**Kick-off: waiter robot for the rental fleet**

We will build a self-driving waiter robot with three trays. The buyer rents such robots to restaurants by the month. Staff load it in the kitchen and choose a table on it. It finds its own way there, and returns to its charger. Units change site often, ride in vans and get knocked by chairs. One technician repairs them on site with hand tools. Plan for 2,000 a year. It is a mid-priced product, and a breakdown visit hurts as much as a high purchase price.

- **Load:** 10 kg on each tray, 30 kg together. Each tray takes a 330 mm platter and dishes 150 mm tall. Serving surfaces lie between 300 and 900 mm above the floor. Guests on either side must be able to lift plates off.
- **Room:** it turns on the spot within a 520 mm circle, stands no taller than 1,300 mm, and weighs at most 45 kg, so that two people can lift it.
- **Driving:** at least 1 m/s on open floor; 1 in 12 ramps with full load; 6 mm door sills at low speed. Floors are uneven and often freshly mopped. Soup must stay in its bowl.
- **Shift:** 10 hours on one charge, driving for three tenths of the time.
- **Safety:** it must notice people and low obstacles ahead, and be seen in a dim room. A standing adult must reach a stop control that survives a 200 N slap. From full speed it stops within 0.6 m on a dry floor.
- **Breakdown:** staff must be able to push it away, even with a flat battery.
- **Fire:** any plastic housing round battery-voltage electronics meets UL 94 V-0.
- **Docks:** the fleet's docks stay. They touch two level bars, 138 and 168 mm above the floor, with a beacon at 153 mm, and give 29.4 V at 4 A.

**Design reasoning**

## What the dining room asks for

With 41 kg of robot and 30 kg of food, 71 kg has to move. Sills apart, the hardest pull that the motors are sized for is a start on the 1 in 12 ramp at 0.5 m/s²: 58 N of slope, 35 N of acceleration and 14 N of rolling drag (2%) make 107 N. The hardest stop on the level, at 1.6 m/s², takes 71 × 1.6 = 114 N. The trays must be open at both sides, so they will hang out from some support.

## Choices that fix the layout

| Question | Chosen | Rejected, and why |
|---|---|---|
| Where are the driven wheels? | On the middle line, with castors ahead and behind | 152 mm further back, the front would sweep 152 + 228 = 380 mm: a 760 mm circle |
| How do six wheels meet the floor? | Linked rockers and levers | On a rigid frame, a 6 mm sill under the front castors lifts the middle axle 3 mm, and drive is lost |
| What carries the trays? | One column at the front | Posts at both sides shorten the overhang, but stand where guests reach in |
| Which drive? | Gearless hub motors | Worm gears would hold on a ramp, but a dead robot could not be pushed |

The base is 451 mm across. The trays' centre lies 30 mm behind the wheel axis, so food loads all the wheels, and the column and screen in front balance part of it.

## Keeping the drive wheels pressed down

On each side a rocker carries the drive wheel and the front castor. A lever carries the rear castor, and its neck bears on the rocker through a stiff strut. I estimate 201, 318 and 175 N on the front, drive and rear pairs when loaded, and 202 N on the drive pair when empty.

On a wet floor (friction 0.3), 318 N grips with 95 N; a steady climb needs 58 + 14 = 72 N, but a start at the full 0.5 m/s² needs 107 N and would slip. So on ramps it starts at 0.2 m/s², with 72 + 71 × 0.2 = 86 N. Drive wheels on springs of their own, set to the empty 202 N, would grip with only 61 N.

The strut is a rubber sleeve of 65 N/mm round an oil damper. Its load rises from 26 to 71 N with full trays, so it sinks (71 − 26) / 65 = 0.7 mm. The pivots lie 45 mm above the floor, so that driving and braking hardly turn the levers. Rubber buffers end each swing.

## Turning the wheels

- **Torque:** 107 N × 0.085 m / 2 = 4.5 N·m a wheel, against 5 rated and 13 peak.
- **Speed:** 135 rpm on a 170 mm tyre is 1.2 m/s.
- **Bearings:** two 6003s, one on each side of the tyre's middle, share 159 N. Each is good for about 3 kN at rest.
- **Axle:** 159 N × 33 mm = 5.2 N·m at the clamp. The flattened, bored section (about 377 mm³) sees 14 MPa at rest.

## Carrying food from one side

A full tray puts 100 N × 191 mm = 19 N·m on its bracket's root, which four M6 screws hold. Two 20 × 40 mm uprights carry both upper trays. At the lower bracket's screw holes each sees 21 N·m and about 7 MPa, so stiffness matters more than strength. Their own bending leans them by about 0.07°, or 0.5 mm at the far rim; the deck plate's share is to be tested.

The load goes on through an 8 mm deck plate, four posts, the support plate and four pillars to the 5 mm bottom plate. No cover carries the upper trays. The lowest tray rests on the deck shell, whose top is clamped to four steel standoffs. Trays stand 216 mm apart, which leaves 177 mm between a mat and the bracket above.

## Seeing, stopping and lasting a shift

A lidar looks out of a 46 mm slot between base and deck, which only four slim posts and a cable duct cross. An infrared sensor low in the front and a depth camera under the screen watch the near floor. Lights in the slot and along the column make the robot visible.

The stop button has two separate contacts. One makes the motor driver brake. The other starts a timer that cuts the drive relay after 0.85 s, without software. With the drive off, the motor phases are shorted as a drag; a free-wheel switch lifts that short without power.

Waiting takes 23 W and driving 53 W, so the mean is 0.7 × 23 + 0.3 × 53 = 32 W. Nine tenths of a 24 V, 15 Ah pack would last 324 / 32 = 10 hours when new, with nothing left for ageing, so the pack has 25 Ah: 540 / 32 = 17 hours. Its 35 cells of 5 Ah, 21 mm thick and 70 mm long, stand in a case of 100 × 180 × 92 mm; at 70 g each, with 0.75 kg round them, they make 3.2 kg. The pack hangs low between the castors, its pan 25 mm above the floor and 14 mm clear of their turning wheels.

## Pieces, materials and processes at 2,000 a year

| Pieces | Material | Process | What it asks of the shape |
|---|---|---|---|
| Base shell, slot floor, service panel | ABS V0 | Injection moulded | Draft, even walls |
| Deck and column covers | ABS V0 | Injection moulded | Screws hidden or sunk |
| Trays; head, camera pod | PC-ABS; PC-ABS V0 | Injection moulded | Ribs thinner than walls |
| Light cover; side diffusers | PC V0 | Injection moulded | Even walls; the cover needs room for expansion |
| Tray brackets | Aluminium A380 | Die cast | 3 mm walls, milled root |
| Uprights, slot posts | Aluminium 6063-T6 | Extruded | One section, drilled afterwards |
| Bottom and support plates; deck plate | Steel S235; aluminium 5052 | Laser cut | Flat, threads tapped in |
| Rockers, levers, column foot | Steel S235 | Laser cut, bent | Pivot and castor holes drilled after bending |
| Neck bracket | Steel S355 | Laser cut, bent | 4 mm radii |
| Battery pan, small brackets | Steel DC01 | Laser cut, bent | 2 mm radii or less |
| Pivot forks | Steel S235 | Stamped | Pivot holes bored in line |
| Pivot blocks, axle caps | Aluminium 6061-T6 | Milled | Plain blocks |
| Pins; pillars | Stainless 303; free-cutting steel | Turned | Hexagon bar; round bar |
| Mats; strut springs | Silicone; CR rubber | Pressed | Simple draw |
| Windows; battery pad | PC V0; foam | Die cut | Flat, round corners |
| Dock contacts | Brass C260 | Laser cut | Flat bars with pressed studs |
| Power board | FR4 | Etched, placed | Four layers |

Hub wheels, castors, dampers, battery, driver, computers, sensors, display and switches are bought.

## Leading cables past the moving parts

Each motor lead ends in an inline plug on the rocker's fork, then hangs in a loop to the hollow axle, so the swing does not pull it. One 12-core trunk rises from the power board through the duct at the back of the slot, runs forward inside the deck and climbs between the uprights to a plug behind the neck. Seen from the lidar, the 30 mm duct stands 282 mm away and hides 6°.

## Building and repairing it

The bottom plate takes pillars, levers with castors, drive wheels and then electronics. The support plate with lidar and posts follows, then the base shell. The deck is built with its uprights and screwed to the posts. Panel, deck shell, rear cover, brackets, tested head, front cover, trays and battery complete it.

On site, a castor comes off by four screws, a wheel by its plug and axle cap, the battery by a pan with four screws, and the screen by six screws from behind. The fuses lie behind the service panel.

## Verdict on each target

| Target | Verdict |
|---|---|
| 10 kg a tray, 30 kg together | Uprights (7 MPa, where 6063-T6 yields at about 170) and axles (14 MPa, where even mild steel yields at 235) hold by the sums above; the rest of the load path to be tested with a proof load |
| 330 mm platter, 150 mm dishes | Met: 374 mm at the narrowest, 177 mm high |
| Surfaces at 300 to 900 mm | Met: about 354 to 786 mm |
| Open at either side | Met |
| 520 mm circle | Met: about 468 mm, set by the corners of the camera nose; the wider base and its bumper may take it up to 520 mm, and no further |
| Height 1,300 mm | Met: 1,140 mm |
| 45 kg | About 41 kg by estimate, without the changes still named here; to be weighed with them |
| 1 m/s | Met: 1.2 m/s |
| Loaded ramp | Torque met; the gentler start on a wet ramp is to be tested, and so is an emergency stop downhill. The level's setting would there amount to 1.6 + 0.8 = 2.4 m/s², and the rear castors lift at 2.0, so on ramps, which the navigation computer's inertial unit feels, the driver's own braking is set to 1.6 − 0.8 = 0.8 m/s² for this stop. A wet ramp leaves only 1.2 − 0.8 = 0.4 m/s², so in ordinary driving it brakes on ramps at 0.3 m/s². An emergency stop down a wet ramp slips and would take 0.5 / 0.4 = 1.3 s from 0.5 m/s, but the driver's power is cut after 0.85 s. The new brakes, which pull no harder on a ramp than on the level, must make both these stops too |
| 6 mm sills, soup | To be tested. From a standstill, the front castors need 201 × 18.8 / 26.5 = 143 N to tip over a sill's edge, and a wet floor grips with only 95 N; a run-up that still keeps soup in its bowl has to be worked out |
| 10 hours | Met by estimate, but the 32 W are still to be measured: once the pack has lost a fifth of its charge, 540 × 0.8 = 432 Wh last 432 / 32 = 13 hours. A new pack lasts about 10 if the robot never stands. Holding the new brakes off takes, I estimate, 20 W on the move, which makes the mean 32 + 0.3 × 20 = 38 W and leaves the aged pack 432 / 38 = 11 hours |
| People and obstacles noticed; seen in dim light | To be tested |
| Reachable stop, 200 N slap | Reach met: 1,140 mm up, below a standing adult's shoulder; slap to be tested |
| Stop in 0.6 m, dry | Met on the level while the motor driver works: 1.2² / (2 × 1.6) = 0.45 m. Missed if the driver fails: 1.2 × 0.85 = 1.0 m passes before its power is cut. The button must cut it at once, and spring-applied brakes with a hand release on both drive wheels must make this stop alone, in place of the phases' short, whose drag would add to theirs; their torque has to be worked out so that it stops in time when full and doesn't tip, empty or downhill |
| Pushed when dead | Met, with the free-wheel switch; one hand release within reach from outside must lift both new brakes and work that switch, so that the robot can't drive without them |
| UL 94 V-0 | The mouldings of base, deck, column and head are of V-0 grades, as the stop circuit runs through all of them at battery voltage; plain ABS, PC-ABS and PC would miss this. To be confirmed for the windows and the bought battery's case |
| Docks | Met: the pack's seven cells in series charge to 7 × 4.2 = 29.4 V, the 7.5 A fuse passes 4 A, and bars and receiver are at the given heights; they must move out with the wider base |
| Mopped floors | To be tested, but first the wheel wells, which open into the electronics bay, need splash guards over the tyres |
| Hand-tool repair | Met for screws and plugs, but the robot must be raised or laid down for battery and wheels; 41 kg is a lift for two, so the lone technician needs a jack or stand, still to be chosen |
| Van rides, knocks from chairs | Not shown: shaking and knocks are to be tested, and places for the van's straps worked out |
| Mid-priced | Not costed; bought parts, pieces and moulds must be priced before release, with the changes named here |

Weak spots, all of them still open:

- There is no mechanical brake. Switched off on a 5° ramp, the loaded robot creeps at about 0.2 m/s, so it parks on level floor only. The new brakes must hold it on the ramp too.
- A wet floor grips only up to about 1.2 m/s², so an emergency stop there is longer: 1.2 / 1.2 = 1.0 s, while the driver's power is cut after 0.85 s. The new brakes must make this stop too, and a safe speed for wet floors has to be worked out.
- A 34 N push from behind at the head nods the empty robot by nearly 3°. The castors and the levers' pivots must move outward under a wider base, for which, bumper included, the circle leaves at most (520 − 451) / 2 = 34.5 mm; the push it then stands has to be worked out.
- There is no bumper and no sensor for stairs; stairs must be kept out by the map. It needs a bumper, and sensors that see a drop 1 m ahead, both in the stop circuit: on a wet floor the stop alone takes 1.2² / (2 × 1.2) = 0.6 m. Their places and wiring have to be worked out.

To the buyer: the model that follows doesn't have the brakes with their hand release and direct cut-off, the wider base, the bumper, the drop sensors or the splash guards yet. They must be in before a robot goes to a restaurant.

design.py (build123d, millimetres) builds the pieces and their assembly, and ends with product, the parts list, where each made piece names the folder of its shop programs. Its other words: bodies: what moves as one, the first standing still; joins: how the copies of a body hold; joints: a tree, each at 0 in the pose drawn; holds_by: the pair that keeps a setting, or hand, or load; stops: copies that meet at the end of a range; loops: pins that close a linkage; rolls: how it runs on the floor; springs: their two ends; cables: drawn only; order: each copy with the way it comes from, and how far; show: about six seconds of the product at work; along: threaded on before the wire is fixed; carries: the load of its use; yearly: how many are made in a year; spec: the ratings, loads, sizes and flows of such a product; drives: what moves each axis; tools: tool points with their payload. Part 1 of 4:

FILE: design.py
"""The front is -y."""

import math
from functools import cache

from build123d import *


# Mouldings
WALL = 3  # large shells and trays
THIN = 2.5  # head, neck and small covers
DRAFT = 1
GAP = 0.5  # between a cover and what passes through it
TOWER_WALL = 2.2  # round a sunk screw
POCKET = 9.5  # room for a sunk screw's head
BOSS, PILOT = 7.5, 2.8  # for 3.5 tapping screws
CLEAR = {3: 3.4, 3.5: 3.9, 4: 4.5, 5: 5.5, 6: 6.6, 8: 9}  # ISO 273 clearance holes
CORE = {3: 2.5, 4: 3.3, 5: 4.2, 6: 5}  # tap drills
PITCH = {3: 0.5, 4: 0.7, 5: 0.8, 6: 1}

# Base shell; a shoulder's rows stand 10 degrees apart from the front: radius of the top edge, height of the crease
SKIRT_R, SKIRT_Z, SKIRT_TOP, SKIRT_STEP, SKIRT_BLEND = 225, 41, 59, 3, 4
BASE_R, BASE_DRAFT, CREASE_BLEND = 222, 3, 8
SLOT_Z = 205  # floor of the lidar slot
BASE_TOP = SLOT_Z - THIN
BASE_SHOULDER = [(172, 124), (173, 124), (174, 126), (177, 130), (181, 143), (187, 165), (194, 181), (199, 184), (201, 184)]
BASE_OPEN_R, BASE_SPOKE, BASE_PIN = 150, 26, 8  # under the slot floor
SENSOR_Z, SENSOR_Y = 137, -202  # front window and the floor of its recess
SENSOR_SLOT, SENSOR_FLARE, FLARE_DEPTH, FLARE_RISE = (74, 10), (122, 44), 16, 9
SENSOR_PANE, PANE_T, PANE_CORNER = (84, 16), 1.5, 3
POST, POST_R, POST_ANGLE = (40, 14), 182, 55
REAR_POST_R, REAR_POST_ANGLE = 176, 150
POST_PORTS, POST_VOID, POST_TAP = 26, (12, 8), 16
COLLAR, COLLAR_SLOPE = 4.5, 50
NIB, NIB_R, NIB_ANGLE, NIB_RISE, NIB_DRAFT = (18, 4), 173, 24, 2.5, 5  # two nibs on the slot's front edge

# Deck
DECK_R, DECK_Z, DECK_DRAFT, DECK_EDGE = 217, 251, 2, 336
DECK_SHOULDER = [(178, 259), (178, 259), (178, 259), (178, 267), (178, 286), (178, 303), (178, 310), (178, 310), (178, 310)]
PLATFORM_R, PLATFORM_FRONT, GUTTER, DIMPLE = 174, -152, 2, 0.8
DECK_SEAM = -166
DECK_OPENING = (124, 47)  # for the uprights
LIGHT_R, LIGHT_T = 211, 2  # opal cover under the deck
LIGHT_PLAY = 0.5  # more room in its far-apart screw holes
LED_RING = (143, 153)

# Column; its pieces have z toward the front, measured from the base's axis, and y upward from the column's middle
COLUMN_W, COLUMN_H, COLUMN_CORNER, COLUMN_MID = 232, 682, 90, 589
COLUMN_FRONT, COLUMN_ARC, COLUMN_RIM, COLUMN_EDGE = 223, 217, 5, 3.5
DOME_FROM, DOME_R = 246, 165
COLUMN_WAIST, COLUMN_BACK, COLUMN_TAPER, COLUMN_HEM = 179, 156, 38, (277, 271)  # the back
LIGHT_X, LIGHT_Y, LIGHT_H, LIGHT_CORNER, LIGHT_LAP = 97, 8, 386, 22, 6
LED_STRIP = (10, 370, 2)

# Trays
TRAY_R, TRAY_Y, TRAY_Z, TRAY_PITCH, TRAY_RIM = 196, 30, 349, 216, 16
TRAY_FRONT = -185  # the flat behind the column
NOTCH_W, NOTCH_Z = 45, 4.5
TRAY_RIB, TRAY_RINGS, TRAY_SPOKES, TRAY_HEM, RIB_T, TRAY_SPRUE = 8, (50, 95, 140), 24, (175, 3), 1.8, 4.5  # the spokes taper to the hem, a low ring
PLATFORM_TOP = TRAY_Z - TRAY_RIB
MAT_T, RIDGE_H, RIDGE_W, RIDGE_PITCH = 1.5, 0.8, 4, 9
RIPPLES = [((-155, 145), 160), ((-215, -140), 222), ((100, -45), 262)]  # centre and reach; each lies under those before it
BRACKET_W, BRACKET_L, BRACKET_H, BRACKET_SLOPE, BRACKET_CORNER = 210, 311, 26, 36, 95
BRACKET_KNEE, BRACKET_TIP, TONGUE_W, ROOT_T, ROOT_ROWS, BRACKET_RIB_X = 150, 14, 114, 9, (7, 19), 22
ROOT_STOCK, BRACKET_TAP = 1, 11

# Head and neck; their pieces have z out of the screen and y up along it
HEAD_Y, HEAD_Z, HEAD_LEAN = -151.5, 1035.5, 30
HEAD_W, HEAD_H, HEAD_CORNER, HEAD_TOP_ARC, HEAD_SIDE_ARC = 276, 202, 44, 1100, 560
BEZEL_FRONT, BEZEL_W, BEZEL_EDGE, HEAD_SEAM, GLASS_T = 1, 7, 5, -17, 2
HEAD_BACK, HEAD_TAPER, HEAD_LIP = -48, 30, 1.5
LCD = (229, 149, 5)  # 10.1 inch panel, 217 x 136 active
TAPE, TAPE_AT = (120, 8, 0.5), (121, 82)  # foam tape under the glass
NECK_W, NECK_FACE, NECK_SEAM, NECK_EDGE, NECK_CORNER = 110, -17, -24, 5, 10
NOSE_Y, NOSE_Z, NOSE_R, POD_SEAM_Y, NECK_END_Z = -228, 853, 12, -206, 868
LENS_AT, LENS_D, LENS_DISH, PANEL_W, PANEL_END, PANEL_RISE = -131, 10, 17, 50, -152, 1.5
DEPTH_TILT, FACET_Z, FACET_W, DEPTH_DOWN = 30, 861, 92, 6  # the facet under the nose, and the way down it to its slot
DEPTH_SLOT, DEPTH_PANE = (76, 7), (84, 10)
TOP_W, TOP_FRONT, TOP_BACK, TOP_Z, TOP_CORNER, TOP_SKIRT = 150, -90, -28, 1118, 14, 8
TOP_HEEL, TOP_SLOPE = 1090, 38  # underside of the top block
BUTTON_AT, BUTTON_RING, DISH_AT, DISH_D = (42, -60), 38, (-44, -59), 50
BUTTON_RIB = 12  # depth of the ring that bears a slap on the button

# Chassis
PLATE_Z, PLATE_T, PLATE_R, PLATE_FRONT, PLATE_BACK = 123, 5, 212, -177, 193
PLATE_TOP = PLATE_Z + PLATE_T
WELL_X, BAY_X, BAY_Y, STRUT_WELL, NECK_SLOT_END = 136, 75, (-18, 30), (34, 60), 60  # cut-outs for wheel, rocker, strut and the rear lever's neck
SUPPORT_Z, SUPPORT_T, SUPPORT_R, SUPPORT_FRONT, SUPPORT_ARC, SUPPORT_BAY = 172, 3, 208, -180, 250, 96
SUPPORT_TOP = SUPPORT_Z + SUPPORT_T
DECK_PLATE_Z, DECK_PLATE_T, DECK_PLATE_R, DECK_PLATE_FRONT, DECK_PLATE_ARC = 260, 8, 210, -207, 225
DECK_PLATE_TOP = DECK_PLATE_Z + DECK_PLATE_T
PILLAR_D, PILLAR_L, END_TAP, END_DRILL, END_CHAMFER = 16, SUPPORT_Z - PLATE_TOP, 15, 18, 0.8
TRUNK_Y, CHIMNEY_D = 172, 30  # over the trunk's socket on the power board
PLUG_NOTCH, PLUG_NOTCH_X = (28, 30), 34  # in the support plate: room to draw the service panel's plug
GROMMET, TRUNK_GROMMET = (20, 15, 23.5, 2), (30, 24, 35, 2)  # hole, bore, flange and its thickness; each bore passes its lead's plug
FLOOR_GROMMET, LEAD_GROMMET = (25, 19, 28.5, 2), (12, 8, 15.5, 1.2)
SHEET = 2  # small brackets and the battery's door; all sheet is bent to a radius of its thickness

# Wheels and suspension. On each side a rocker carries the drive wheel and the front castor, and a lever the rear castor, whose neck
# bears on the rocker through a stiff strut: each wheel keeps its share of any load. The pivots lie close to the floor, so that driving and braking
# hardly turn the levers. Where two sizes stand together, the first is the rocker's.
WHEEL_D, WHEEL_W, WHEEL_X = 170, 45, 165
AXLE_Z = WHEEL_D / 2
AXLE_D, AXLE_FLATS, AXLE_BORE = 17, 14, 9
HUB_R, HUB_W, AIR_GAP_R, STACK, POLES, TEETH = 70, 40, 60, 24, 30, 27
HUB_BEARING = (17, 35, 10)  # 6003
LEVER_X, LEVER_W, LEVER_T, LEVER_H, LEVER_TIP, EAR_R = 107, 50, 5, 23, (24, 34), 8
RELIEF_R, RELIEF_DEPTH = 10, 3  # one wide arc from the inner flange's end to the castor's pad
FLANGE_PAST = 10  # the outer flange runs on past the castor's swivel
LEVER_Z, LEVER_IN, LEVER_OUT = AXLE_Z + AXLE_FLATS / 2, LEVER_X - LEVER_W / 2, LEVER_X + LEVER_W / 2
GOOSENECK = (0, 14, 54)  # its throat, its crown and its root
ROOT_R, TIP_R = 10, 12  # at the gooseneck's root, and on the rocker's tip, over which it leans
PIVOT_Y, PIVOT_Z, SWING = (-80, 84), 45, ((-3, 6), (-4, 3))
PIN_D, PIN_L, PIN_PLAY, PIN_HOLE, END_PLAY = 12, 54, 0.05, 6.2, 0.4  # the pin's step alone sets the end play
PIN_STEP_D, PIN_STEP_L, STEP_PLAY, STEP_LEAD, PIN_HEX, PIN_HEAD = 16, 8, 0.08, 0.3, 17, 5
FORK_T, FORK_L, FORK_SPARE, FORK_HIP, FORK_TOE, FORK_TOE_R = 4, 44, 2, 16, 24, 10  # FORK_SPARE: width that its bends may gain or lose
FORK_W, FORK_DROP, PIVOT_RIM = PIN_L + FORK_SPARE, PLATE_Z - PIVOT_Z, 13
BUSH_OD, BUSH_L, BUSH_FLANGE, BUSH_T, BUSH_GRIP = 14, 12, 20, 1, 0.04
BLOCK_W, BLOCK_L, BLOCK_TOP, BORE_CHAMFER = PIN_L - 2 * BUSH_T - END_PLAY, 30, LEVER_Z - PIVOT_Z, 1
BLOCK_H = BLOCK_TOP + PIVOT_RIM
DOWEL_D, DOWEL_L, DOWEL_SEAT, DOWEL_GRIP, DOWEL_HOLE = 4, 10, 6, 0.02, 4.1
BUFFER_D, BUFFER_H, BUFFER_STUD = 20, (25, 23), 10  # the long one stands 1 mm over the rocker's nose, and takes up the body's nod at once
CAP_W, CAP_L, CAP_H, CAP_GAP, CAP_SCREW_Y, CAP_DOWEL_X, GROOVE_W = 40, 48, 25, 0.5, 16, 12, AXLE_D + 0.2
CAP_X, CAP_Z, AXLE_END = LEVER_OUT - CAP_W / 2, LEVER_Z - CAP_GAP - CAP_H, LEVER_OUT - CAP_W
CAP_FLOOR = AXLE_Z - AXLE_FLATS / 2 - CAP_Z
STRUT_Y, STRUT_Z, STRUT_L, STROKE = -20, 114, 70, (-13, 12)  # lower eye, and from eye to eye; the buffers end the travel at -11.5 and 10.4
DAMPER_D, DAMPER_L, DAMPER_EYE, DAMPER_Z, SEAT_D, SEAT_Z, SEAT_T, LOCK_AF = 16, 35, 16, 9, 28, 12, 3, 19
SLEEVE_D, SLEEVE_L, WASHER_T = 10, 10, 1.6  # each eye rocks on a sleeve that a through bolt clamps to its lever
STRUT_X = LEVER_IN + LEVER_T + SLEEVE_L / 2
SPRING_D, SPRING_BORE, SPRING_L, SPRING_SET = 27, 17, 43, 0.4  # rubber of 75 Shore A, 65 N/mm: 26 N with empty trays, 71 N with 30 kg
CASTOR_X, CASTOR_Y = 76, (-152, 152)  # as far out as they can swivel inside the skirt
CASTOR_D, CASTOR_W, CASTOR_PLATE, CASTOR_HOLES, CASTOR_TRAIL = 65, 22, 60, 48, 16
CASTOR_T, CASTOR_HUB, CASTOR_AXLE, CASTOR_RACE, CASTOR_RACE_H = 2, 26, 6, 40, 8

# Battery and electrics
BATTERY, BATTERY_POCKET, BOX_H, BOX_FLANGE, BOX_WALL = (100, 180, 92), (24, 43, 16), 98, 110, 50
BATTERY_Z = PLATE_Z - BOX_H + SHEET
PAD, PAD_CORNER = (90, 60, 6), 5
DRIVER, DRIVER_Y, COMPUTER, COMPUTER_Y, LUG_T = (150, 97, 31), -10, (96, 70, 28), -120, 3
PORT_X, PORT_Y, PORT_Z, PORT_DEPTH, PORT_SIZES = 34, (-25, -8), 13, 10, ((16, 13), (13, 6))  # two sockets in each side of the computer
BOARD, BOARD_CORNER, BOARD_Y, BOARD_SPACER_L = (180, 100, 1.6), 3, 136, 6
BOARD_Z = PLATE_TOP + BOARD_SPACER_L
PLUGS = {"battery": (-90, 12), "drive": (-90, -12), "phases": (17, -35), "free wheel": (10, -10), "gauge": (22, 1), "halt": (-20, 30), "computer": (-2, 29), "trunk": (0, 42), "ring": (16, 43), "panel": (32, 41)}  # on the power board, no two alike
LIDAR_D, LIDAR_Y, LIDAR_H, LIDAR_FLANGE, LIDAR_HOLES, SPACER_L = 70, -110, 52, 72, 62, 15
LIDAR_Z = SUPPORT_TOP + SPACER_L
SENSOR, SENSOR_BACK, SENSOR_HOLES, SENSOR_BRACKET_W, SENSOR_NOTCH = (70, 14, 13), -182, 50, 64, (16, 12)
SERVICE, SERVICE_Y, SERVICE_BACK, SERVICE_Z, SERVICE_SCREW_AT = (144, 52), 218, 198, 153, (61, -12)
SERVICE_BRACKET_W, SERVICE_WINDOW, SERVICE_WINGS, ANGLE_FOOT, ANGLE_HOLE = 148, (100, 40), (116, 22), 23, 15
STUD, NUT_H, TERMINAL_T = 4, 3.2, 0.8  # M4 press studs, a plain nut and a ring terminal
CLIP_W, CLIP_T, CLIP_REACH, TRUNK_D = 10, 1.2, 8, 8  # P-clips: band, from the cable's side to the screw, and the trunk that they hold
PLUG_D, PLUG_L, PLUG_NOSE, SOCKET_L, SOCKET_RING = 12, 28, 9, 31, (15, 13)  # inline connectors, with an M12 x 1 ring
MOTOR_CLIP_Z, MOTOR_PLUG_SLOPE, FOOT_CLIP_Y, NECK_CLIP_Z = 74, 40, (-110, 0), 800
CONTACT, CONTACT_ROWS, CONTACT_HOLES = (56, 10, 4), (15, -15), 40
DOCK_SENSOR, DOCK_EYES, DOCK_EYE_D = (36, 10, 7), 22, 5
SWITCHES_AT, SWITCH_HOLE, SOCKET_AT, SOCKET_HOLE = ((-46, 9), (46, 9)), 20, (42, -13), 12.2  # main switch and free-wheel switch

# Column frame
UPRIGHT_W, UPRIGHT_D, UPRIGHT_SIDE, UPRIGHT_END, UPRIGHT_X, UPRIGHT_Y, UPRIGHT_TOP = 20, 40, 3, 7, 45, -181, 845
UPRIGHT_WEB = 12  # the foot's bolts clamp through it, and a screw in its end draws the upright square on to the deck plate
UPRIGHT_FRONT, UPRIGHT_BACK = UPRIGHT_Y - UPRIGHT_D / 2, UPRIGHT_Y + UPRIGHT_D / 2
FOOT_T, NECK_T = 3, 4
FOOT_W, FOOT_H, FOOT_TIP, FOOT_KNEE, FOOT_END = 2 * UPRIGHT_X - UPRIGHT_W, 62, 25, -110, 100
FOOT_BOLT_Z, COVER_SCREW_Z, NECK_SCREW_Z = (294, 319), (440, 690), (800, 832)
CLINCH = {3: 4.2, 4: 5.4, 5: 6.4, 6: 8.7}  # holes for the press standoff and the press nuts
STANDOFF_L = PLATFORM_TOP - WALL - DECK_PLATE_TOP
NECK_PLATE, NECK_PLATE_W, NECK_FOOT_Z, NECK_TONGUE_W, NECK_SHOULDER = -43, 98, 788, 44, 40
NECK_SHELF_Z, NECK_SHELF_END, CABLE_WINDOW, CABLE_WINDOW_AT, TRIM = 1100, -38, (36, 30), -148, 1.2
HEAD_BOARD, HEAD_BOARD_AT, HEAD_STANDOFF = (92, 64, 1.6), -18, 8
DEPTH_CAMERA, DEPTH_HOLES, DEPTH_BACK = (80, 11, 12), 56, 16.5  # DEPTH_BACK: from the facet to the camera's back
CRADLE_W, CRADLE_T, CRADLE_Z, CRADLE_SCREW_AT = 68, 1.5, 845, (20, 850)
TAIL_NOTCH = (88, -132)  # width and top; for the trunk and the pod's screws
SPEAKER_D, SPEAKER_X, SPEAKER_Y = 40, 78, -12
CAMERA_W, CAMERA_H = 22, 9
ANTENNA_AT, STRIP_DOWN = (75, 28), 14

UP, DOWN = (Align.CENTER, Align.CENTER, Align.MIN), (Align.CENTER, Align.CENTER, Align.MAX)
FROM_BELOW, FROM_FRONT, FROM_BEHIND = Rot(180, 0, 0), Rot(90, 0, 0), Rot(-90, 0, 0)
COLUMN = Pos(0, 0, COLUMN_MID) * FROM_FRONT
HEAD = Pos(0, HEAD_Y, HEAD_Z) * Rot(90 - HEAD_LEAN, 0, 0)
TOP = Pos(0, 0, TOP_Z)
SERVICE_PANEL = Pos(0, SERVICE_Y, SERVICE_Z) * Rot(90, 180, 0)
FACET = Pos(0, NOSE_Y, FACET_Z) * Rot(90 + DEPTH_TILT, 0, 0) * Pos(0, -DEPTH_DOWN)  # the depth camera looks along its z, at the floor ahead
SIDES, BIG = (-1, 1), 1000


def tan(angle):
    return math.tan(math.radians(angle))


def polar(radius, angle):
    """A place on the plan; the angle counts from the front toward +x."""
    return radius * math.sin(math.radians(angle)), -radius * math.cos(math.radians(angle))


def pairs(*places):
    """Each place and its mirror image across x = 0."""
    return [(side * x, *rest) for x, *rest in places for side in (-1, 1)]


def corners(width, length, y=0):
    return pairs((width / 2, y - length / 2), (width / 2, y + length / 2))


def on_head(y, z):
    """A point of the side view, in the head's own y and z."""
    at = (HEAD.inverse() * Pos(0, y, z)).position
    return at.Y, at.Z


# Places that several pieces share
CASTORS = pairs(*[(CASTOR_X, y) for y in CASTOR_Y])
CASTOR_SCREWS = [(x + u, y + v) for x, y in CASTORS for u, v in corners(CASTOR_HOLES, CASTOR_HOLES)]
PIVOTS = pairs(*[(LEVER_X, y) for y in PIVOT_Y])
BLOCK_TAPS, BLOCK_PINS = [(0, -9), (0, 9)], pairs((11, 0))
FORK_NUTS, FORK_PINS = pairs((11.5, 0)), [(0, -14), (0, 14)]
FORK_MIDDLES = pairs(*[(LEVER_X - FORK_SPARE / 2, y) for y in PIVOT_Y])
BLOCK_SCREWS, BLOCK_DOWELS = ([(x + u, y + v) for x, y in PIVOTS for u, v in places] for places in (BLOCK_TAPS, BLOCK_PINS))
FORK_SCREWS, FORK_DOWELS = ([(x + u, y + v) for x, y in FORK_MIDDLES for u, v in places] for places in (FORK_NUTS, FORK_PINS))
LONG_BUFFERS, SHORT_BUFFERS = pairs((LEVER_X, CASTOR_Y[0])), pairs((112, -46), (LEVER_X, 49), (LEVER_X, CASTOR_Y[1]))
CAP_HOLES, CAP_PINS = ([(x, side * CAP_SCREW_Y) for side in SIDES] for x in (0, -CAP_DOWEL_X))
PILLARS = corners(286, 240)
POSTS = [Rot(0, 0, side * angle) * Pos(0, -r, 0) * Rot(0, 0, -90) for r, angle in ((POST_R, POST_ANGLE), (REAR_POST_R, REAR_POST_ANGLE)) for side in (-1, 1)]
NIBS = [Rot(0, 0, side * NIB_ANGLE) * Pos(0, -NIB_R, 0) for side in SIDES]
POST_SCREWS = [tuple((post * Pos(x, 0, 0)).position)[:2] for post in POSTS for x in (-POST_PORTS / 2, POST_PORTS / 2)]
DOOR_SCREWS = corners(32, 204)  # clear of the computer's and the power board's screws
DRIVER_HOLES, COMPUTER_HOLES, BOARD_HOLES = corners(138, 80), corners(82, 30), corners(170, 90) + [(-29, -32), (15, 31)]
DRIVER_SCREWS, COMPUTER_SCREWS, BOARD_SCREWS = ([(x, y + middle) for x, y in places] for places, middle in ((DRIVER_HOLES, DRIVER_Y), (COMPUTER_HOLES, COMPUTER_Y), (BOARD_HOLES, BOARD_Y)))
LIDAR_SCREWS = corners(LIDAR_HOLES, LIDAR_HOLES, LIDAR_Y)
ANGLE_SCREWS = pairs((20, SENSOR_BACK + ANGLE_HOLE), (40, SERVICE_BACK - ANGLE_HOLE))
FLOOR_GROMMETS = pairs((66, -114)) + [(0, 62)]  # for the motors' leads and the battery's
SHELL_SCREWS = pairs(polar(163, 40), polar(170, 112))
FLOOR_SCREWS = pairs(polar(85, 45), polar(85, 135))
LIGHT_SCREWS = pairs((64, -152), (150, 80))
CHIN_SCREWS = pairs((80, -181))
UPRIGHTS = pairs((UPRIGHT_X, UPRIGHT_Y))
FOOT_SCREWS = pairs((19, UPRIGHT_Y), (19, -60), (19, 80))
TRAY_SCREWS = pairs((55, -75), (55, 125))
TRAY_LEVELS = [TRAY_Z + k * TRAY_PITCH for k in range(3)]
BRACKET_LEVELS = [z - TRAY_RIB for z in TRAY_LEVELS[1:]]  # a little low, under the trays' deep ribs
BRACKET_BOLTS = [z - row for z in BRACKET_LEVELS for row in ROOT_ROWS]
COLUMN_SCREWS, COLUMN_SEAT = pairs((72, -199), (72, 40), (72, 245)), 194
BEZEL_SCREWS, BEZEL_SEAT = pairs((122, -42), (122, 42), (86, -83)), -21
HEAD_SCREWS = corners(70, 88, -18)
HEAD_BOARD_SCREWS = corners(84, 56, HEAD_BOARD_AT)
POD_SCREWS = pairs((38, -140))
TOP_SCREWS = pairs((12, -46))


# ---------------------------------------------------------------- features that repeat


def turned(*points):
    """A solid of revolution about z, from (radius, z) points."""
    with BuildPart() as solid:
        with BuildSketch(Plane.XZ):
            with BuildLine():
                Polyline(*points, close=True)
            make_face()
        revolve(axis=Axis.Z)
    return solid.part


def sideways(*points, width=BIG):
    """A side view of (y, z) points, drawn out along x."""
    with BuildPart() as solid:
        with BuildSketch(Plane.YZ):
            with BuildLine():
                Polyline(*points, close=True)
            make_face()
        extrude(amount=width / 2, both=True)
    return solid.part


def below(z):
    return Pos(0, 0, z) * Solid.make_box(BIG, BIG, BIG, Plane((-BIG / 2, -BIG / 2, -BIG)))


def tower(length, pocket=POCKET):
    """What a sunk screw takes from a shell's room; it seats at z = 0 and rises through the wall."""
    r = pocket / 2 + TOWER_WALL
    return turned((0, 0), (r, 0), (r + length * tan(DRAFT), length), (0, length))


def sunk(length, screw, floor=THIN, pocket=POCKET, play=0):
    """The pocket and the hole in such a tower."""
    r, hole = pocket / 2, (CLEAR[screw] + play) / 2
    return turned((0, -1), (hole, -1), (hole, floor), (r, floor), (r + length * tan(DRAFT), length), (0, length))


def boss(length, depth):
    """A boss for a tapping screw: its mouth is at z = 0, its root at z = length."""
    r, hole = BOSS / 2, PILOT / 2
    return turned((hole + 0.4, 0), (r, 0), (r + length * tan(0.6), length), (0, length), (0, depth), (hole - depth * tan(0.55), depth), (hole, 0.6))


def closed_curve(radii, z, side=-1):
    """A smooth outline through radii that stand evenly round the plan; it starts at the back, or for side 1 at the front."""
    points = [Vector(*polar(r, 180 + 360 * k / len(radii)), z) for k, r in enumerate(radii)]
    if side > 0:
        points = points[len(points) // 2 :] + points[: len(points) // 2]
    return Wire([Edge.make_spline(points, periodic=True, parameters=list(range(len(points) + 1)))])


def all_round(rows):
    """A shoulder's rows from the back, round by the front, and back again."""
    return [rows[min(abs(k), len(rows) - 1)] for k in range(-18, 18)]


def shoulder(rows, top, wall_radius, bottom, inset, side=-1):
    """The sloping shoulder of base or deck: ruled from its top edge through its crease."""
    lines = [(r, (wall_radius(z) - r) / (top - z)) for r, z in all_round(rows)]
    levels = [closed_curve([r + slope * (top - z) - inset * math.hypot(1, slope) for r, slope in lines], z, side) for z in (bottom, top + 1)]
    return Solid.make_loft(levels, ruled=True)


def crease(body):
    """The edges between a shoulder and the wall under it."""
    return [edge for wall in body.faces().filter_by(GeomType.CONE) for edge in wall.edges().filter_by(GeomType.BSPLINE)]


# ---------------------------------------------------------------- base shell and slot floor


def base_radius(z):
    return BASE_R - (z - SKIRT_TOP - SKIRT_STEP) * tan(BASE_DRAFT)


@cache
def base_body(inset):
    step, top = SKIRT_TOP + SKIRT_STEP - inset * 0.4, BASE_TOP - inset
    with BuildPart() as body:
        add(turned((0, SKIRT_Z - 1 - inset), (SKIRT_R + 0.5 - inset, SKIRT_Z - 1 - inset), (SKIRT_R - inset, step - SKIRT_STEP), (BASE_R - inset, step), (base_radius(top) - inset, top), (0, top)))
        with BuildPart(mode=Mode.INTERSECT):
            add(shoulder(BASE_SHOULDER, SLOT_Z, base_radius, 110, inset))
            add(below(112))
        fillet(crease(body), CREASE_BLEND - inset)
        fillet(body.edges().filter_by(GeomType.CIRCLE).sort_by(Axis.Z)[1], SKIRT_BLEND - inset)
    return body.part


def post_way(z0, z1, more=GAP):
    """The way of a post through a moulding, with draft; it is tightest at z0."""
    with BuildPart() as way:
        with BuildSketch(Plane.XY.offset(z1)):
            SlotOverall(*(size + 2 * (more + abs(z1 - z0) * tan(DRAFT)) for size in POST))
        extrude(amount=z0 - z1, taper=DRAFT)
    return way.part


def post_collar():
    """The bead round a front post, where it leaves the shoulder."""
    knee = POST[0] / 2 - 9
    with BuildPart() as collar:
        with BuildSketch(Plane.XY.offset(SUPPORT_TOP)):
            SlotOverall(POST[0] + 2 * COLLAR + 1, POST[1] + 2 * COLLAR + 1)
        extrude(amount=SLOT_Z - SUPPORT_TOP, taper=DRAFT)
        split(bisect_by=Plane((knee, 0, SLOT_Z), z_dir=(tan(COLLAR_SLOPE), 0, 1)), keep=Keep.BOTTOM)
        fillet([e for e in collar.edges() if e.bounding_box().min.Z > SUPPORT_TOP + 1], 1.2)
    return collar.part


def nib():
    """It stands on the shell's rim, in a notch of the slot floor."""
    with BuildPart() as part:
        with BuildSketch(Plane.XY.offset(BASE_TOP)):
            SlotOverall(*NIB)
        extrude(amount=THIN + NIB_RISE, taper=NIB_DRAFT)
        fillet(part.edges().group_by(Axis.Z)[-1], 1.2)
    return part.part


SENSOR_FLOOR = Plane((0, SENSOR_Y, SENSOR_Z), x_dir=(1, 0, 0), z_dir=(0, -1, tan(DRAFT)))


def sensor_recess():
    with BuildPart() as recess:
        with BuildSketch(SENSOR_FLOOR):
            SlotOverall(SENSOR_SLOT[0] + 3, SENSOR_SLOT[1] + 3)
        with BuildSketch(SENSOR_FLOOR.offset(FLARE_DEPTH)):
            with Locations((0, FLARE_RISE)):
                SlotOverall(*SENSOR_FLARE)
        loft()
        with BuildSketch(Plane.XZ.offset(-SENSOR_Y + 1)):
            with Locations((0, SENSOR_Z)):
                SlotOverall(*SENSOR_SLOT)
        extrude(amount=-2 * WALL, taper=DRAFT)
    return recess.part


def service_opening():
    with BuildPart() as opening:
        with BuildSketch(Plane(SERVICE_PANEL).offset(4)):
            RectangleRounded(SERVICE[0] + 2.5, SERVICE[1] + 2.5, 9)
        extrude(amount=-25, taper=DRAFT)
    return opening.part


@cache
def base_skin():
    with BuildPart() as skin:
        add(base_body(0))
        with Locations(*POSTS[:2]):
            add(post_collar())
        with Locations(*NIBS):
            add(nib())
        with Locations(*POSTS):
            add(post_way(SUPPORT_TOP, SLOT_Z + 1), mode=Mode.SUBTRACT)
        with BuildSketch(Plane.XY.offset(SLOT_Z)) as windows:  # four spokes carry the slot floor
            Circle(BASE_OPEN_R)
            for angle in (-45, 45):
                Rectangle(BASE_SPOKE, BIG, rotation=angle, mode=Mode.SUBTRACT)
            fillet(windows.vertices(), 10)
            with Locations((0, TRUNK_Y)):
                Circle(CHIMNEY_D / 2 - 1)
        extrude(amount=-4 * THIN, taper=3, mode=Mode.SUBTRACT)
        with Locations((0, 0, BASE_TOP)):
            Cone(BASE_PIN / 2, BASE_PIN / 2 - 0.3, THIN, align=UP)  # centres the slot floor
        add(sensor_recess(), mode=Mode.SUBTRACT)
        add(service_opening(), mode=Mode.SUBTRACT)
        with Locations(*[(x, y, SUPPORT_TOP) for x, y in SHELL_SCREWS]):
            add(sunk(SLOT_Z - SUPPORT_TOP, 4, WALL), mode=Mode.SUBTRACT)
        with Locations(*[(x, y, BASE_TOP) for x, y in FLOOR_SCREWS]):
            Cone(PILOT / 2 - 0.12, PILOT / 2, 12, align=DOWN, mode=Mode.SUBTRACT)
    return skin.part


@cache
def base_room():
    with BuildPart() as room:
        add(base_body(WALL))
        with BuildSketch(SENSOR_FLOOR.offset(-THIN)):  # the flat that the window is bonded to
            with Locations((0, 8)):
                RectangleRounded(SENSOR_PANE[0] + 4, SENSOR_PANE[1] + 20, 6)
        extrude(amount=FLARE_DEPTH + 4, taper=-25, mode=Mode.SUBTRACT)
        with Locations(*[(x, y, SUPPORT_TOP) for x, y in SHELL_SCREWS]):
            add(tower(SLOT_Z - SUPPORT_TOP), mode=Mode.SUBTRACT)
        with Locations(*[(x, y, BASE_TOP) for x, y in FLOOR_SCREWS]):
            Cone(BOSS / 2, BOSS / 2 + 0.25, 14, align=DOWN, mode=Mode.SUBTRACT)
        add(below(SKIRT_Z))
    return room.part


def make_base_shell():
    with BuildPart() as shell:
        add(base_skin())
        add(base_room(), mode=Mode.SUBTRACT)
    return shell.part


@cache
def slot_floor_skin():
    edge = [r for r, _ in all_round(BASE_SHOULDER)]
    chimney = DECK_PLATE_TOP + 2 - SLOT_Z
    with BuildPart() as skin:
        add(Solid.make_loft([closed_curve([r + 0.1 for r in edge], 0), closed_curve(edge, THIN)], ruled=True))
        with Locations((0, TRUNK_Y, THIN)):  # guards the trunk across the slot
            Cone(CHIMNEY_D / 2, CHIMNEY_D / 2 - chimney * tan(DRAFT), chimney, align=UP)
        with Locations((0, LIDAR_Y, THIN)):  # keeps spills off the lidar
            Cone(LIDAR_D / 2 + 4, LIDAR_D / 2 + 3.5, 3, align=UP)
        with Locations((0, LIDAR_Y, -1)):
            Cone(LIDAR_D / 2 + 1, LIDAR_D / 2 + 1.4, 8, align=UP, mode=Mode.SUBTRACT)
        with Locations(*POSTS[:2]):
            add(post_way(-1, 4, COLLAR + GAP), mode=Mode.SUBTRACT)
        with Locations(*POSTS[2:]):
            add(post_way(-1, 4), mode=Mode.SUBTRACT)
        with BuildSketch(Plane.XY.offset(THIN)):
            with Locations(*[place * Pos(0, -NIB[1] / 2) for place in NIBS]):
                RectangleRounded(NIB[0] + 2 * GAP, 2 * NIB[1] + 2 * GAP, NIB[1] / 2 + GAP)
        extrude(amount=-THIN, taper=DRAFT, mode=Mode.SUBTRACT)
        with Locations(*FLOOR_SCREWS):
            Cylinder(CLEAR[3.5] / 2, 4 * THIN, mode=Mode.SUBTRACT)
        Cylinder(BASE_PIN / 2 + 0.2, 4 * THIN, mode=Mode.SUBTRACT)
    return skin.part


@cache
def slot_floor_room():
    high, r = DECK_PLATE_TOP + 3 - BASE_TOP, CHIMNEY_D / 2 - TOWER_WALL
    with BuildPart() as room:
        with Locations((0, TRUNK_Y, 0)):
            Cone(r, r - high * tan(DRAFT), high, align=UP)
        add(below(0))
    return room.part


def make_slot_floor():
    with BuildPart() as floor:
        add(slot_floor_skin())
        add(slot_floor_room(), mode=Mode.SUBTRACT)
    return floor.part


# ---------------------------------------------------------------- deck


def deck_radius(z):
    return DECK_R - (z - DECK_Z) * tan(DECK_DRAFT)


@cache
def deck_body(inset, side=-1):
    low, top = DECK_Z - 1 - abs(inset), DECK_EDGE - inset
    with BuildPart() as body:
        add(turned((0, low), (deck_radius(low) - inset, low), (deck_radius(top) - inset, top), (0, top)))
        add(shoulder(DECK_SHOULDER, DECK_EDGE, deck_radius, low - 1, inset, side), mode=Mode.INTERSECT)
        fillet(crease(body), CREASE_BLEND - inset)
    return body.part


@cache
def deck_platform(inset):
    """The raised seat of the lowest tray."""
    with BuildPart() as platform:
        with BuildSketch(Plane.XY.offset(DECK_EDGE - 5)) as plan:
            Circle(PLATFORM_R - inset)
            with Locations((0, PLATFORM_FRONT + inset)):
                Rectangle(BIG, BIG, align=(Align.CENTER, Align.MAX), mode=Mode.SUBTRACT)
            fillet(plan.vertices().group_by(Axis.Y)[0], 40 - inset)
        extrude(amount=PLATFORM_TOP - DECK_EDGE + 5 - inset, taper=5)
        fillet(platform.edges().group_by(Axis.Z)[-1], 5.5 - inset)
    return platform.part


def deck_side(side):
    """All that lies behind (1) or before (-1) the seam between the deck's two mouldings."""
    low, high = DECK_Z - 10, PLATFORM_TOP + 10
    y = lambda z: DECK_SEAM + side * (0.2 + (z - DECK_Z) * tan(0.6))
    return sideways((y(low), low), (side * BIG, low), (side * BIG, high), (y(high), high))


@cache
def deck_skin(side):
    with BuildPart() as skin:
        add(deck_body(0, side))
        if side > 0:
            r = PLATFORM_R + GUTTER / 2 - 0.4
            add(turned((r - 0.8, DECK_EDGE - 1), (r + 0.8, DECK_EDGE - 1), (r + GUTTER, DECK_EDGE + 1), (r - GUTTER, DECK_EDGE + 1)), mode=Mode.SUBTRACT)
            add(deck_platform(0))
            with Locations(*[(x, y, PLATFORM_TOP) for x, y in TRAY_SCREWS]):
                Cylinder(CLEAR[5] / 2, 4 * WALL, mode=Mode.SUBTRACT)
            with Locations((0, TRAY_Y, PLATFORM_TOP)):  # a dimple under the tray's sprue
                Cone(TRAY_SPRUE, TRAY_SPRUE + DIMPLE, DIMPLE, align=DOWN, mode=Mode.SUBTRACT)
        add(deck_side(side), mode=Mode.INTERSECT)
        with BuildSketch(Plane.XY.offset(PLATFORM_TOP)):
            with Locations((0, UPRIGHT_Y)):
                RectangleRounded(DECK_OPENING[0] + 3, DECK_OPENING[1] + 1.5, 4)
        extrude(amount=DECK_PLATE_TOP - PLATFORM_TOP, taper=DRAFT, mode=Mode.SUBTRACT)
    return skin.part


@cache
def deck_room(side):
    with BuildPart() as room:
        add(deck_body(WALL, side))
        add(deck_platform(WALL))
        add(below(DECK_Z))
    return room.part


def make_deck_shell():
    with BuildPart() as shell:
        add(deck_skin(1))
        add(deck_room(1), mode=Mode.SUBTRACT)
    return shell.part


@cache
def chin_bosses():
    with BuildPart() as bosses:
        with Locations(*[(x, y, DECK_PLATE_TOP) for x, y in CHIN_SCREWS]):
            add(boss(40, 39))
        add(deck_body(WALL / 2), mode=Mode.INTERSECT)
    return bosses.part


def make_deck_front():
    with BuildPart() as front:
        add(deck_skin(-1))
        add(deck_room(-1), mode=Mode.SUBTRACT)
        add(chin_bosses())
    return front.part


LIGHT_DEPTH = DECK_PLATE_Z - DECK_Z


@cache
def light_cover_skin():
    """The cover hangs from the deck plate at z = 0; its face is at z = LIGHT_DEPTH."""
    with BuildPart() as skin:
        Cone(LIGHT_R + 0.3, LIGHT_R, LIGHT_DEPTH, align=UP)
        fillet(skin.edges().group_by(Axis.Z)[-1], 3)
        with Locations(*POSTS):
            add(post_way(LIGHT_DEPTH - 3, LIGHT_DEPTH + 1), mode=Mode.SUBTRACT)
        with Locations((0, TRUNK_Y, LIGHT_DEPTH)):
            Cylinder(CHIMNEY_D / 2, 3 * LIGHT_T, mode=Mode.SUBTRACT)
        with Locations(*LIGHT_SCREWS):
            add(sunk(LIGHT_DEPTH + 1, 4, WALL, play=LIGHT_PLAY), mode=Mode.SUBTRACT)
    return skin.part


@cache
def light_cover_room():
    with BuildPart() as room:
        Cone(LIGHT_R + 0.3 - LIGHT_T, LIGHT_R - LIGHT_T, LIGHT_DEPTH - LIGHT_T, align=UP)
        chamfer(room.edges().group_by(Axis.Z)[-1], 0.8)
        with Locations(*LIGHT_SCREWS):
            add(tower(LIGHT_DEPTH), mode=Mode.SUBTRACT)
        add(below(0))
    return room.part


def make_light_cover():
    with BuildPart() as cover:
        add(light_cover_skin())
        add(light_cover_room(), mode=Mode.SUBTRACT)
    return cover.part


# ---------------------------------------------------------------- column covers


@cache
def pillow(inset):
    """The column's face: an arc across, straight up, and domed at the top."""
    axis, low, sweep = COLUMN_FRONT - COLUMN_ARC, -COLUMN_H / 2 - 40, 52
    with BuildPart() as solid:
        with BuildSketch(Plane((0, 0, axis), x_dir=(0, 0, 1), z_dir=(-1, 0, 0))):
            with BuildLine():
                dome = CenterArc((COLUMN_ARC - DOME_R, DOME_FROM), DOME_R - inset, 0, sweep)
                Polyline(dome @ 0, (COLUMN_ARC - inset, low), (0, low), (0, (dome @ 1).Y), dome @ 1)
            make_face()
        revolve(axis=Axis((0, 0, axis), (0, 1, 0)), revolution_arc=180)
    return solid.part.rotate(Axis((0, 0, axis), (0, 1, 0)), -90)


def column_prism(inset, z0, z1):
    """The column's outline at z0, drawn to z1 with draft."""
    with BuildPart() as prism:
        with BuildSketch(Plane.XY.offset(z0)):
            RectangleRounded(COLUMN_W - 2 * inset, COLUMN_H - 2 * inset, COLUMN_CORNER - inset)
        extrude(amount=z1 - z0, taper=DRAFT)
    return prism.part


@cache
def column_face():
    with BuildPart() as face:
        add(column_prism(0, COLUMN_BACK + 10, COLUMN_FRONT + 5))
        add(pillow(0), mode=Mode.INTERSECT)
        front = face.faces().filter_by(lambda f: f.normal_at().Z > 0.5)
        fillet([e for e in face.edges() if sum(e in f.edges() for f in front) == 1], COLUMN_EDGE)
    return face.part


@cache
def column_hollow():
    with BuildPart() as hollow:
        add(column_prism(WALL, COLUMN_BACK, COLUMN_FRONT + 5))
        add(pillow(WALL), mode=Mode.INTERSECT)
        add(pillow(COLUMN_RIM))
    return hollow.part


def light_notch(side, play):
    """The place of a side light, seen from the front; with play it is the cover's notch, without it the diffuser."""
    z0, z1 = (COLUMN_FRONT, COLUMN_BACK) if play else (COLUMN_BACK, COLUMN_FRONT)
    more = play + (COLUMN_FRONT - COLUMN_WAIST if play else COLUMN_WAIST - COLUMN_BACK) * tan(0.6)
    with BuildPart() as notch:
        with BuildSketch(Plane.XY.offset(z0)):
            with Locations((side * (LIGHT_X + 2 * LIGHT_CORNER), LIGHT_Y)):
                RectangleRounded(4 * LIGHT_CORNER + 2 * more, LIGHT_H + 2 * more, LIGHT_CORNER + more)
        extrude(amount=z1 - z0, taper=0.6)
    return notch.part


NOSE_END = on_head(NOSE_Y, NOSE_Z)[0]


def neck_corners(inset):
    """What the round lower corners take from the neck, along the head's z."""
    r, deep = NECK_CORNER - inset, HEAD_BACK - 20
    with BuildPart() as waste:
        for side in (-1, 1):
            with Locations((side * (NECK_W / 2 - NECK_CORNER + 0.8), NOSE_END + NECK_CORNER - 0.8, deep)):
                with BuildPart(mode=Mode.PRIVATE) as corner:
                    Box(2 * r, 2 * r, -deep, align=(Align.MIN if side > 0 else Align.MAX, Align.MAX, Align.MIN))
                    Cone(r + (NECK_SEAM - deep) * tan(DRAFT), r + NECK_SEAM * tan(DRAFT), -deep, align=UP, mode=Mode.SUBTRACT)
                add(corner.part)
    return waste.part


@cache
def neck_way():
    """The way of the neck through both column covers."""
    half, waist = NECK_W / 2 + GAP, COLUMN_WAIST + 6
    with BuildPart() as way:
        with BuildSketch(Plane.XZ):
            Polygon(*[(x, waist + z) for x, z in ((half, -50), (half + 1, 0), (half, 50), (-half, 50), (-half - 1, 0), (-half, -50))], align=None)
        extrude(amount=-BIG)
        add(COLUMN.inverse() * HEAD * sideways((NOSE_END - GAP, HEAD_BACK - GAP), (0, HEAD_BACK - GAP), (0, -8), (NOSE_END - GAP, -8)), mode=Mode.INTERSECT)
        add(COLUMN.inverse() * HEAD * neck_corners(-GAP), mode=Mode.SUBTRACT)
    return way.part


@cache
def front_cover_skin():
    with BuildPart() as skin:
        add(column_face())
        for side in (-1, 1):
            add(light_notch(side, 0.1), mode=Mode.SUBTRACT)
    return skin.part


@cache
def front_cover_bosses():
    with BuildPart() as bosses:
        with Locations(*[(x, y, COLUMN_SEAT) for x, y in COLUMN_SCREWS]):
            add(boss(24, 23))
        with BuildSketch(Plane.XY.offset(COLUMN_FRONT)):  # two ribs down the middle
            with Locations(*pairs((22, -50))):
                SlotOverall(500, 2, rotation=90)
        extrude(amount=-11, taper=DRAFT)
        add(pillow(WALL / 2), mode=Mode.INTERSECT)
    return bosses.part


def make_front_cover():
    with BuildPart() as cover:
        add(front_cover_skin())
        add(column_hollow(), mode=Mode.SUBTRACT)
        add(neck_way(), mode=Mode.SUBTRACT)
        add(front_cover_bosses())
    return cover.part


@cache
def diffuser_skin():
    with BuildPart() as skin:
        add(column_face())
        add(light_notch(1, 0), mode=Mode.INTERSECT)
    return skin.part


@cache
def diffuser_flange():
    """The lap that is bonded behind the front cover."""
    with BuildPart() as flange:
        with BuildSketch(Plane.XY.offset(COLUMN_FRONT - 20)):
            with Locations((LIGHT_X - LIGHT_LAP / 2 + 1, LIGHT_Y)):
                RectangleRounded(LIGHT_LAP + 3, LIGHT_H - 2 * LIGHT_CORNER, 3)
        extrude(amount=-30, taper=DRAFT)
        add(pillow(WALL), mode=Mode.INTERSECT)
        add(pillow(WALL + 1.5), mode=Mode.SUBTRACT)
    return flange.part


def make_diffuser():
    with BuildPart() as diffuser:
        add(diffuser_skin())
        add(column_hollow(), mode=Mode.SUBTRACT)
        add(diffuser_flange())
    return diffuser.part


BACK_SLOPE = math.degrees(math.atan2(COLUMN_TAPER, COLUMN_WAIST - COLUMN_BACK))


def back_lift(inset):
    """How far forward the slope starts on the inside of a wall."""
    return inset * tan((90 - BACK_SLOPE) / 2 + 30)


@cache
def column_tub(inset):
    """The back of the column: flat in the middle, sloping out to the rim."""
    lift = back_lift(inset)
    high = COLUMN_FRONT - COLUMN_WAIST
    with BuildPart() as tub:
        with BuildSketch(Plane.XY.offset(COLUMN_WAIST + lift)):
            RectangleRounded(COLUMN_W - 2 * inset, COLUMN_H - 2 * inset, COLUMN_CORNER - inset)
        extrude(amount=COLUMN_BACK + inset - COLUMN_WAIST - lift, taper=BACK_SLOPE)
        fillet(tub.edges().group_by(Axis.Z)[0], 24 - inset)
        add(column_prism(inset - high * tan(DRAFT), COLUMN_FRONT + lift, COLUMN_WAIST + lift))
    return tub.part


@cache
def rear_cover_skin():
    with BuildPart() as skin:
        add(column_tub(0))
        add(COLUMN.inverse() * deck_body(-GAP), mode=Mode.SUBTRACT)  # it stands on the deck's shoulder
        add(sideways((-BIG, 0), (COLUMN_HEM[0] - COLUMN_MID, 0), (COLUMN_HEM[1] - COLUMN_MID, COLUMN_FRONT + 20), (-BIG, COLUMN_FRONT + 20)), mode=Mode.SUBTRACT)
        with BuildSketch(Plane.XY.offset(COLUMN_BACK - 1)):
            with Locations(*[(0, z - BRACKET_H / 2 - COLUMN_MID) for z in BRACKET_LEVELS]):
                RectangleRounded(TONGUE_W + 2, BRACKET_H + 2, 1.5)
        extrude(amount=2 * WALL, taper=DRAFT, mode=Mode.SUBTRACT)
        with Locations(*[Pos(x, y, COLUMN_SEAT) * FROM_BELOW for x, y in COLUMN_SCREWS]):
            add(sunk(COLUMN_SEAT - COLUMN_BACK + 1, 3.5, WALL), mode=Mode.SUBTRACT)
        with Locations(*[Pos(x, z - COLUMN_MID, -UPRIGHT_BACK) * FROM_BELOW for z in COVER_SCREW_Z for x in (-UPRIGHT_X, UPRIGHT_X)]):
            add(sunk(6, 5, WALL, 11), mode=Mode.SUBTRACT)
    return skin.part


@cache
def rear_cover_room():
    with BuildPart() as room:
        add(column_tub(WALL))
        with Locations(*[Pos(x, y, COLUMN_SEAT) * FROM_BELOW for x, y in COLUMN_SCREWS]):
            add(tower(COLUMN_SEAT - COLUMN_BACK), mode=Mode.SUBTRACT)
        with Locations(*[Pos(x, z - COLUMN_MID, -UPRIGHT_BACK) * FROM_BELOW for z in COVER_SCREW_Z for x in (-UPRIGHT_X, UPRIGHT_X)]):
            add(tower(4, 12), mode=Mode.SUBTRACT)
        add(neck_way())
    return room.part


def make_rear_cover():
    with BuildPart() as cover:
        add(rear_cover_skin())
        add(rear_cover_room(), mode=Mode.SUBTRACT)
        add(pillow(COLUMN_RIM), mode=Mode.INTERSECT)
    return cover.part


# ---------------------------------------------------------------- trays


def tray_outline(inset):
    with BuildSketch() as outline:
        Circle(TRAY_R - inset)
        with Locations((0, TRAY_FRONT + inset)):
            Rectangle(BIG, BIG, align=(Align.CENTER, Align.MAX), mode=Mode.SUBTRACT)
        fillet(outline.vertices().group_by(Axis.Y)[0], 60 - inset)
    return outline.sketch


TRAY_HOLES = [(x, y - TRAY_Y) for x, y in TRAY_SCREWS]


def tray_pockets():
    """The screws' heads lie in these, under the mat."""
    with BuildPart() as pockets:
        with Locations(*[(x, y, WALL - TRAY_RIB) for x, y in TRAY_HOLES]):
            Cone(5.3, 5.5, TRAY_RIB + 1, align=UP)
    return pockets.part

@cache
def tray_skin():
    with BuildPart() as skin:
        extrude(tray_outline(0), TRAY_RIM, taper=DRAFT)
        with BuildPart(mode=Mode.SUBTRACT) as well:
            extrude(Pos(0, 0, TRAY_RIM + 1) * tray_outline(WALL), WALL - TRAY_RIM - 1, taper=2 * DRAFT)
            chamfer(well.edges().group_by(Axis.Z)[0], 0.5)
        chamfer(skin.edges().group_by(Axis.Z)[-1], 0.6)
        with BuildPart(mode=Mode.PRIVATE) as notch:  # three finger notches in the rim
            with BuildSketch(Plane.XZ.offset(15 - TRAY_R)) as gap:
                half = NOTCH_W / 2
                Polygon((-half, NOTCH_Z), (half, NOTCH_Z), (half + 1, TRAY_RIM + 0.2), (half + 9, TRAY_RIM + 0.4), (-half - 9, TRAY_RIM + 0.4), (-half - 1, TRAY_RIM + 0.2), align=None)
                fillet(gap.vertices().group_by(Axis.Y)[0] + gap.vertices().group_by(Axis.Y)[1], 3.5)
            extrude(amount=-20)
        with PolarLocations(0, 3):
            add(notch.part, mode=Mode.SUBTRACT)
        add(tray_pockets(), mode=Mode.SUBTRACT)
    return skin.part


@cache
def tray_ribs():
    (hem_r, hem), root, tip = TRAY_HEM, RIB_T / 2, lambda depth: RIB_T / 2 - depth * tan(DRAFT)
    with BuildPart() as ribs:
        for inset, taper, mode in ((0.6, DRAFT, Mode.ADD), (0.6 + RIB_T, -DRAFT, Mode.SUBTRACT)):  # this rib lies on the bracket's rim
            with BuildSketch():
                with Locations((0, UPRIGHT_BACK + (ROOT_T + BRACKET_L) / 2 - TRAY_Y)):
                    RectangleRounded(BRACKET_W - 2 * inset, BRACKET_L - ROOT_T - 2 * inset, BRACKET_CORNER - inset)
            extrude(amount=-TRAY_RIB, taper=taper, mode=mode)
        with BuildPart(mode=Mode.PRIVATE) as spoke:
            with BuildSketch(Plane.YZ.offset(TRAY_RINGS[0])):
                Polygon((-root, 0), (-tip(TRAY_RIB), -TRAY_RIB), (tip(TRAY_RIB), -TRAY_RIB), (root, 0), align=None)
            extrude(amount=hem_r - TRAY_RINGS[0])
        with PolarLocations(0, TRAY_SPOKES):
            add(spoke.part)
        add(turned((0, 1), (0, -TRAY_RIB - 1), (TRAY_RINGS[-1], -TRAY_RIB - 1), (hem_r - 1, -hem + 0.5), (hem_r, 1)), mode=Mode.INTERSECT)
        for r, depth in (*((r, TRAY_RIB) for r in TRAY_RINGS), TRAY_HEM):
            add(turned((r - root, 0), (r - tip(depth), -depth), (r + tip(depth), -depth), (r + root, 0)))
        Cone(TRAY_SPRUE / 2, TRAY_SPRUE / 2 + 0.2, TRAY_RIB, align=DOWN)  # the stub of the sprue, which feeds the tray in its middle
        with Locations(*TRAY_HOLES):
            Cone(7.3, 7.6, TRAY_RIB, align=DOWN)
            Cylinder(CLEAR[5] / 2, 4 * TRAY_RIB, mode=Mode.SUBTRACT)
        add(tray_pockets(), mode=Mode.SUBTRACT)
    return ribs.part


def make_tray():
    with BuildPart() as tray:
        add(tray_skin())
        add(tray_ribs())
    return tray.part


@cache
def make_tray_mat():
    """A non-slip mat, ribbed with three sets of ripples."""
    with BuildPart() as mat:
        extrude(tray_outline(WALL + 2.5), MAT_T, taper=2 * DRAFT)
        for k, (centre, reach) in enumerate(RIPPLES):
            with BuildSketch(Plane.XY.offset(MAT_T)) as ridges:
                with Locations(centre):
                    for r in range(reach, 8, -RIDGE_PITCH):
                        Circle(r)
                        Circle(r - RIDGE_W, mode=Mode.SUBTRACT)
                for over, radius in RIPPLES[:k]:
                    with Locations(over):
                        Circle(radius + 2, mode=Mode.SUBTRACT)
                add(tray_outline(WALL + 5), mode=Mode.INTERSECT)
            extrude([f for f in ridges.sketch.faces() if f.area > 40], RIDGE_H, dir=(0, 0, 1))
    return mat.part


@cache
def bracket_body(inset, root):
    """The dish under an upper tray: its top is at z = 0, and its root, which bears on the uprights, at y = root."""
    depth, start, side = BRACKET_H - inset, ROOT_T, inset / math.cos(math.radians(BRACKET_SLOPE))
    with BuildPart() as body:
        with BuildSketch():
            with Locations((0, (start + BRACKET_L) / 2)):
                RectangleRounded(BRACKET_W - 2 * side, BRACKET_L - start - 2 * side, BRACKET_CORNER - side)
        extrude(amount=-depth, taper=BRACKET_SLOPE)
        split(bisect_by=Plane((0, BRACKET_KNEE, -depth), z_dir=(0, BRACKET_TIP - BRACKET_H, BRACKET_L - BRACKET_KNEE)))
        under = body.faces().filter_by(lambda f: f.normal_at().Z < -0.9)
        fillet([e for e in body.edges() if sum(e in f.edges() for f in under) == 1], 9 - inset)
        with BuildSketch():
            with Locations((0, root)):
                Rectangle(TONGUE_W - 2 * inset, 80, align=(Align.CENTER, Align.MIN))
        extrude(amount=-depth, taper=2 if inset else 1.2)
    return body.part


BRACKET_HOLES = [(x, y - UPRIGHT_BACK) for x, y in TRAY_SCREWS]


@cache
def bracket_room():
    with BuildPart() as room:
        add(bracket_body(WALL, ROOT_T - 1.5))
        for x in (-BRACKET_RIB_X, BRACKET_RIB_X):
            with BuildSketch(Plane.XY.offset(-BRACKET_H)):
                with Locations((x, BRACKET_L / 2)):
                    Rectangle(4, BRACKET_L + 10)
            extrude(amount=BRACKET_H + 1, taper=2, mode=Mode.SUBTRACT)
        first, last = BRACKET_HOLES[0][1], BRACKET_HOLES[-1][1]
        for y in (first, (first + last) / 2, last):
            with BuildSketch(Plane.XY.offset(-BRACKET_H)):
                with Locations((0, y)):
                    Rectangle(BRACKET_W + 10, 4)
            extrude(amount=BRACKET_H + 1, taper=2, mode=Mode.SUBTRACT)
        with Locations(*BRACKET_HOLES):
            Cone(5.4, 4.5, BRACKET_H, align=DOWN, mode=Mode.SUBTRACT)
    return room.part


def make_tray_bracket():
    with BuildPart() as bracket:
        add(bracket_body(0, -ROOT_STOCK))
        add(bracket_room(), mode=Mode.SUBTRACT)
        split(bisect_by=Plane.XZ, keep=Keep.BOTTOM)  # the root is milled square
        with Locations(*[Pos(x, 0, -row) * FROM_FRONT for x in (-UPRIGHT_X, UPRIGHT_X) for row in ROOT_ROWS]):
            Cylinder(3, ROOT_T + 1, align=DOWN, mode=Mode.SUBTRACT)  # M6
        with Locations(*BRACKET_HOLES):
            Hole(CORE[5] / 2)
            Cylinder(2.5, BRACKET_TAP, align=DOWN, mode=Mode.SUBTRACT)  # M5
    return bracket.part


# ---------------------------------------------------------------- head and neck


def head_outline(inset, z):
    """The head from the front: four flat arcs with round corners."""
    with BuildSketch(Plane.XY.offset(z)) as outline:
        with Locations((0, HEAD_H / 2 - HEAD_TOP_ARC)):
            Circle(HEAD_TOP_ARC - inset)
        with Locations((0, HEAD_TOP_ARC - HEAD_H / 2)):
            Circle(HEAD_TOP_ARC - inset, mode=Mode.INTERSECT)
        for side in (-1, 1):
            with Locations(Pos(side * (HEAD_W / 2 - HEAD_SIDE_ARC), 0) * Rot(0, 0, 90)):
                Circle(HEAD_SIDE_ARC - inset, mode=Mode.INTERSECT)
        fillet(outline.vertices(), HEAD_CORNER - inset)
    return outline.sketch


@cache
def bezel_body(inset):
    with BuildPart() as body:
        extrude(head_outline(inset, HEAD_SEAM), BEZEL_FRONT - inset - HEAD_SEAM, taper=1.5 * DRAFT)
        fillet(body.edges().group_by(Axis.Z)[-1], BEZEL_EDGE - inset)
    return body.part


@cache
def bezel_skin():
    with BuildPart() as skin:
        add(bezel_body(0))
        loft([head_outline(BEZEL_W - 0.3, -GLASS_T), head_outline(BEZEL_W - GAP, BEZEL_FRONT + 1)], ruled=True, mode=Mode.SUBTRACT)  # seat of the glass
        with BuildSketch():
            RectangleRounded(LCD[0] + 3, LCD[1] + 3, 2)
        extrude(amount=-8, taper=3, mode=Mode.SUBTRACT)
    return skin.part


@cache
def bezel_room():
    with BuildPart() as room:
        add(bezel_body(THIN))
        extrude(head_outline(BEZEL_W - GAP - THIN, BEZEL_FRONT), -BEZEL_FRONT - GLASS_T - THIN, taper=3, mode=Mode.SUBTRACT)
        add(below(-GLASS_T - THIN), mode=Mode.INTERSECT)
        add(below(HEAD_SEAM))
    return room.part


@cache
def bezel_bosses():
    with BuildPart() as bosses:
        with Locations(*[(x, y, BEZEL_SEAT) for x, y in BEZEL_SCREWS]):
            add(boss(-BEZEL_SEAT - GLASS_T - 1, -BEZEL_SEAT - GLASS_T - THIN - 0.5))
    return bosses.part
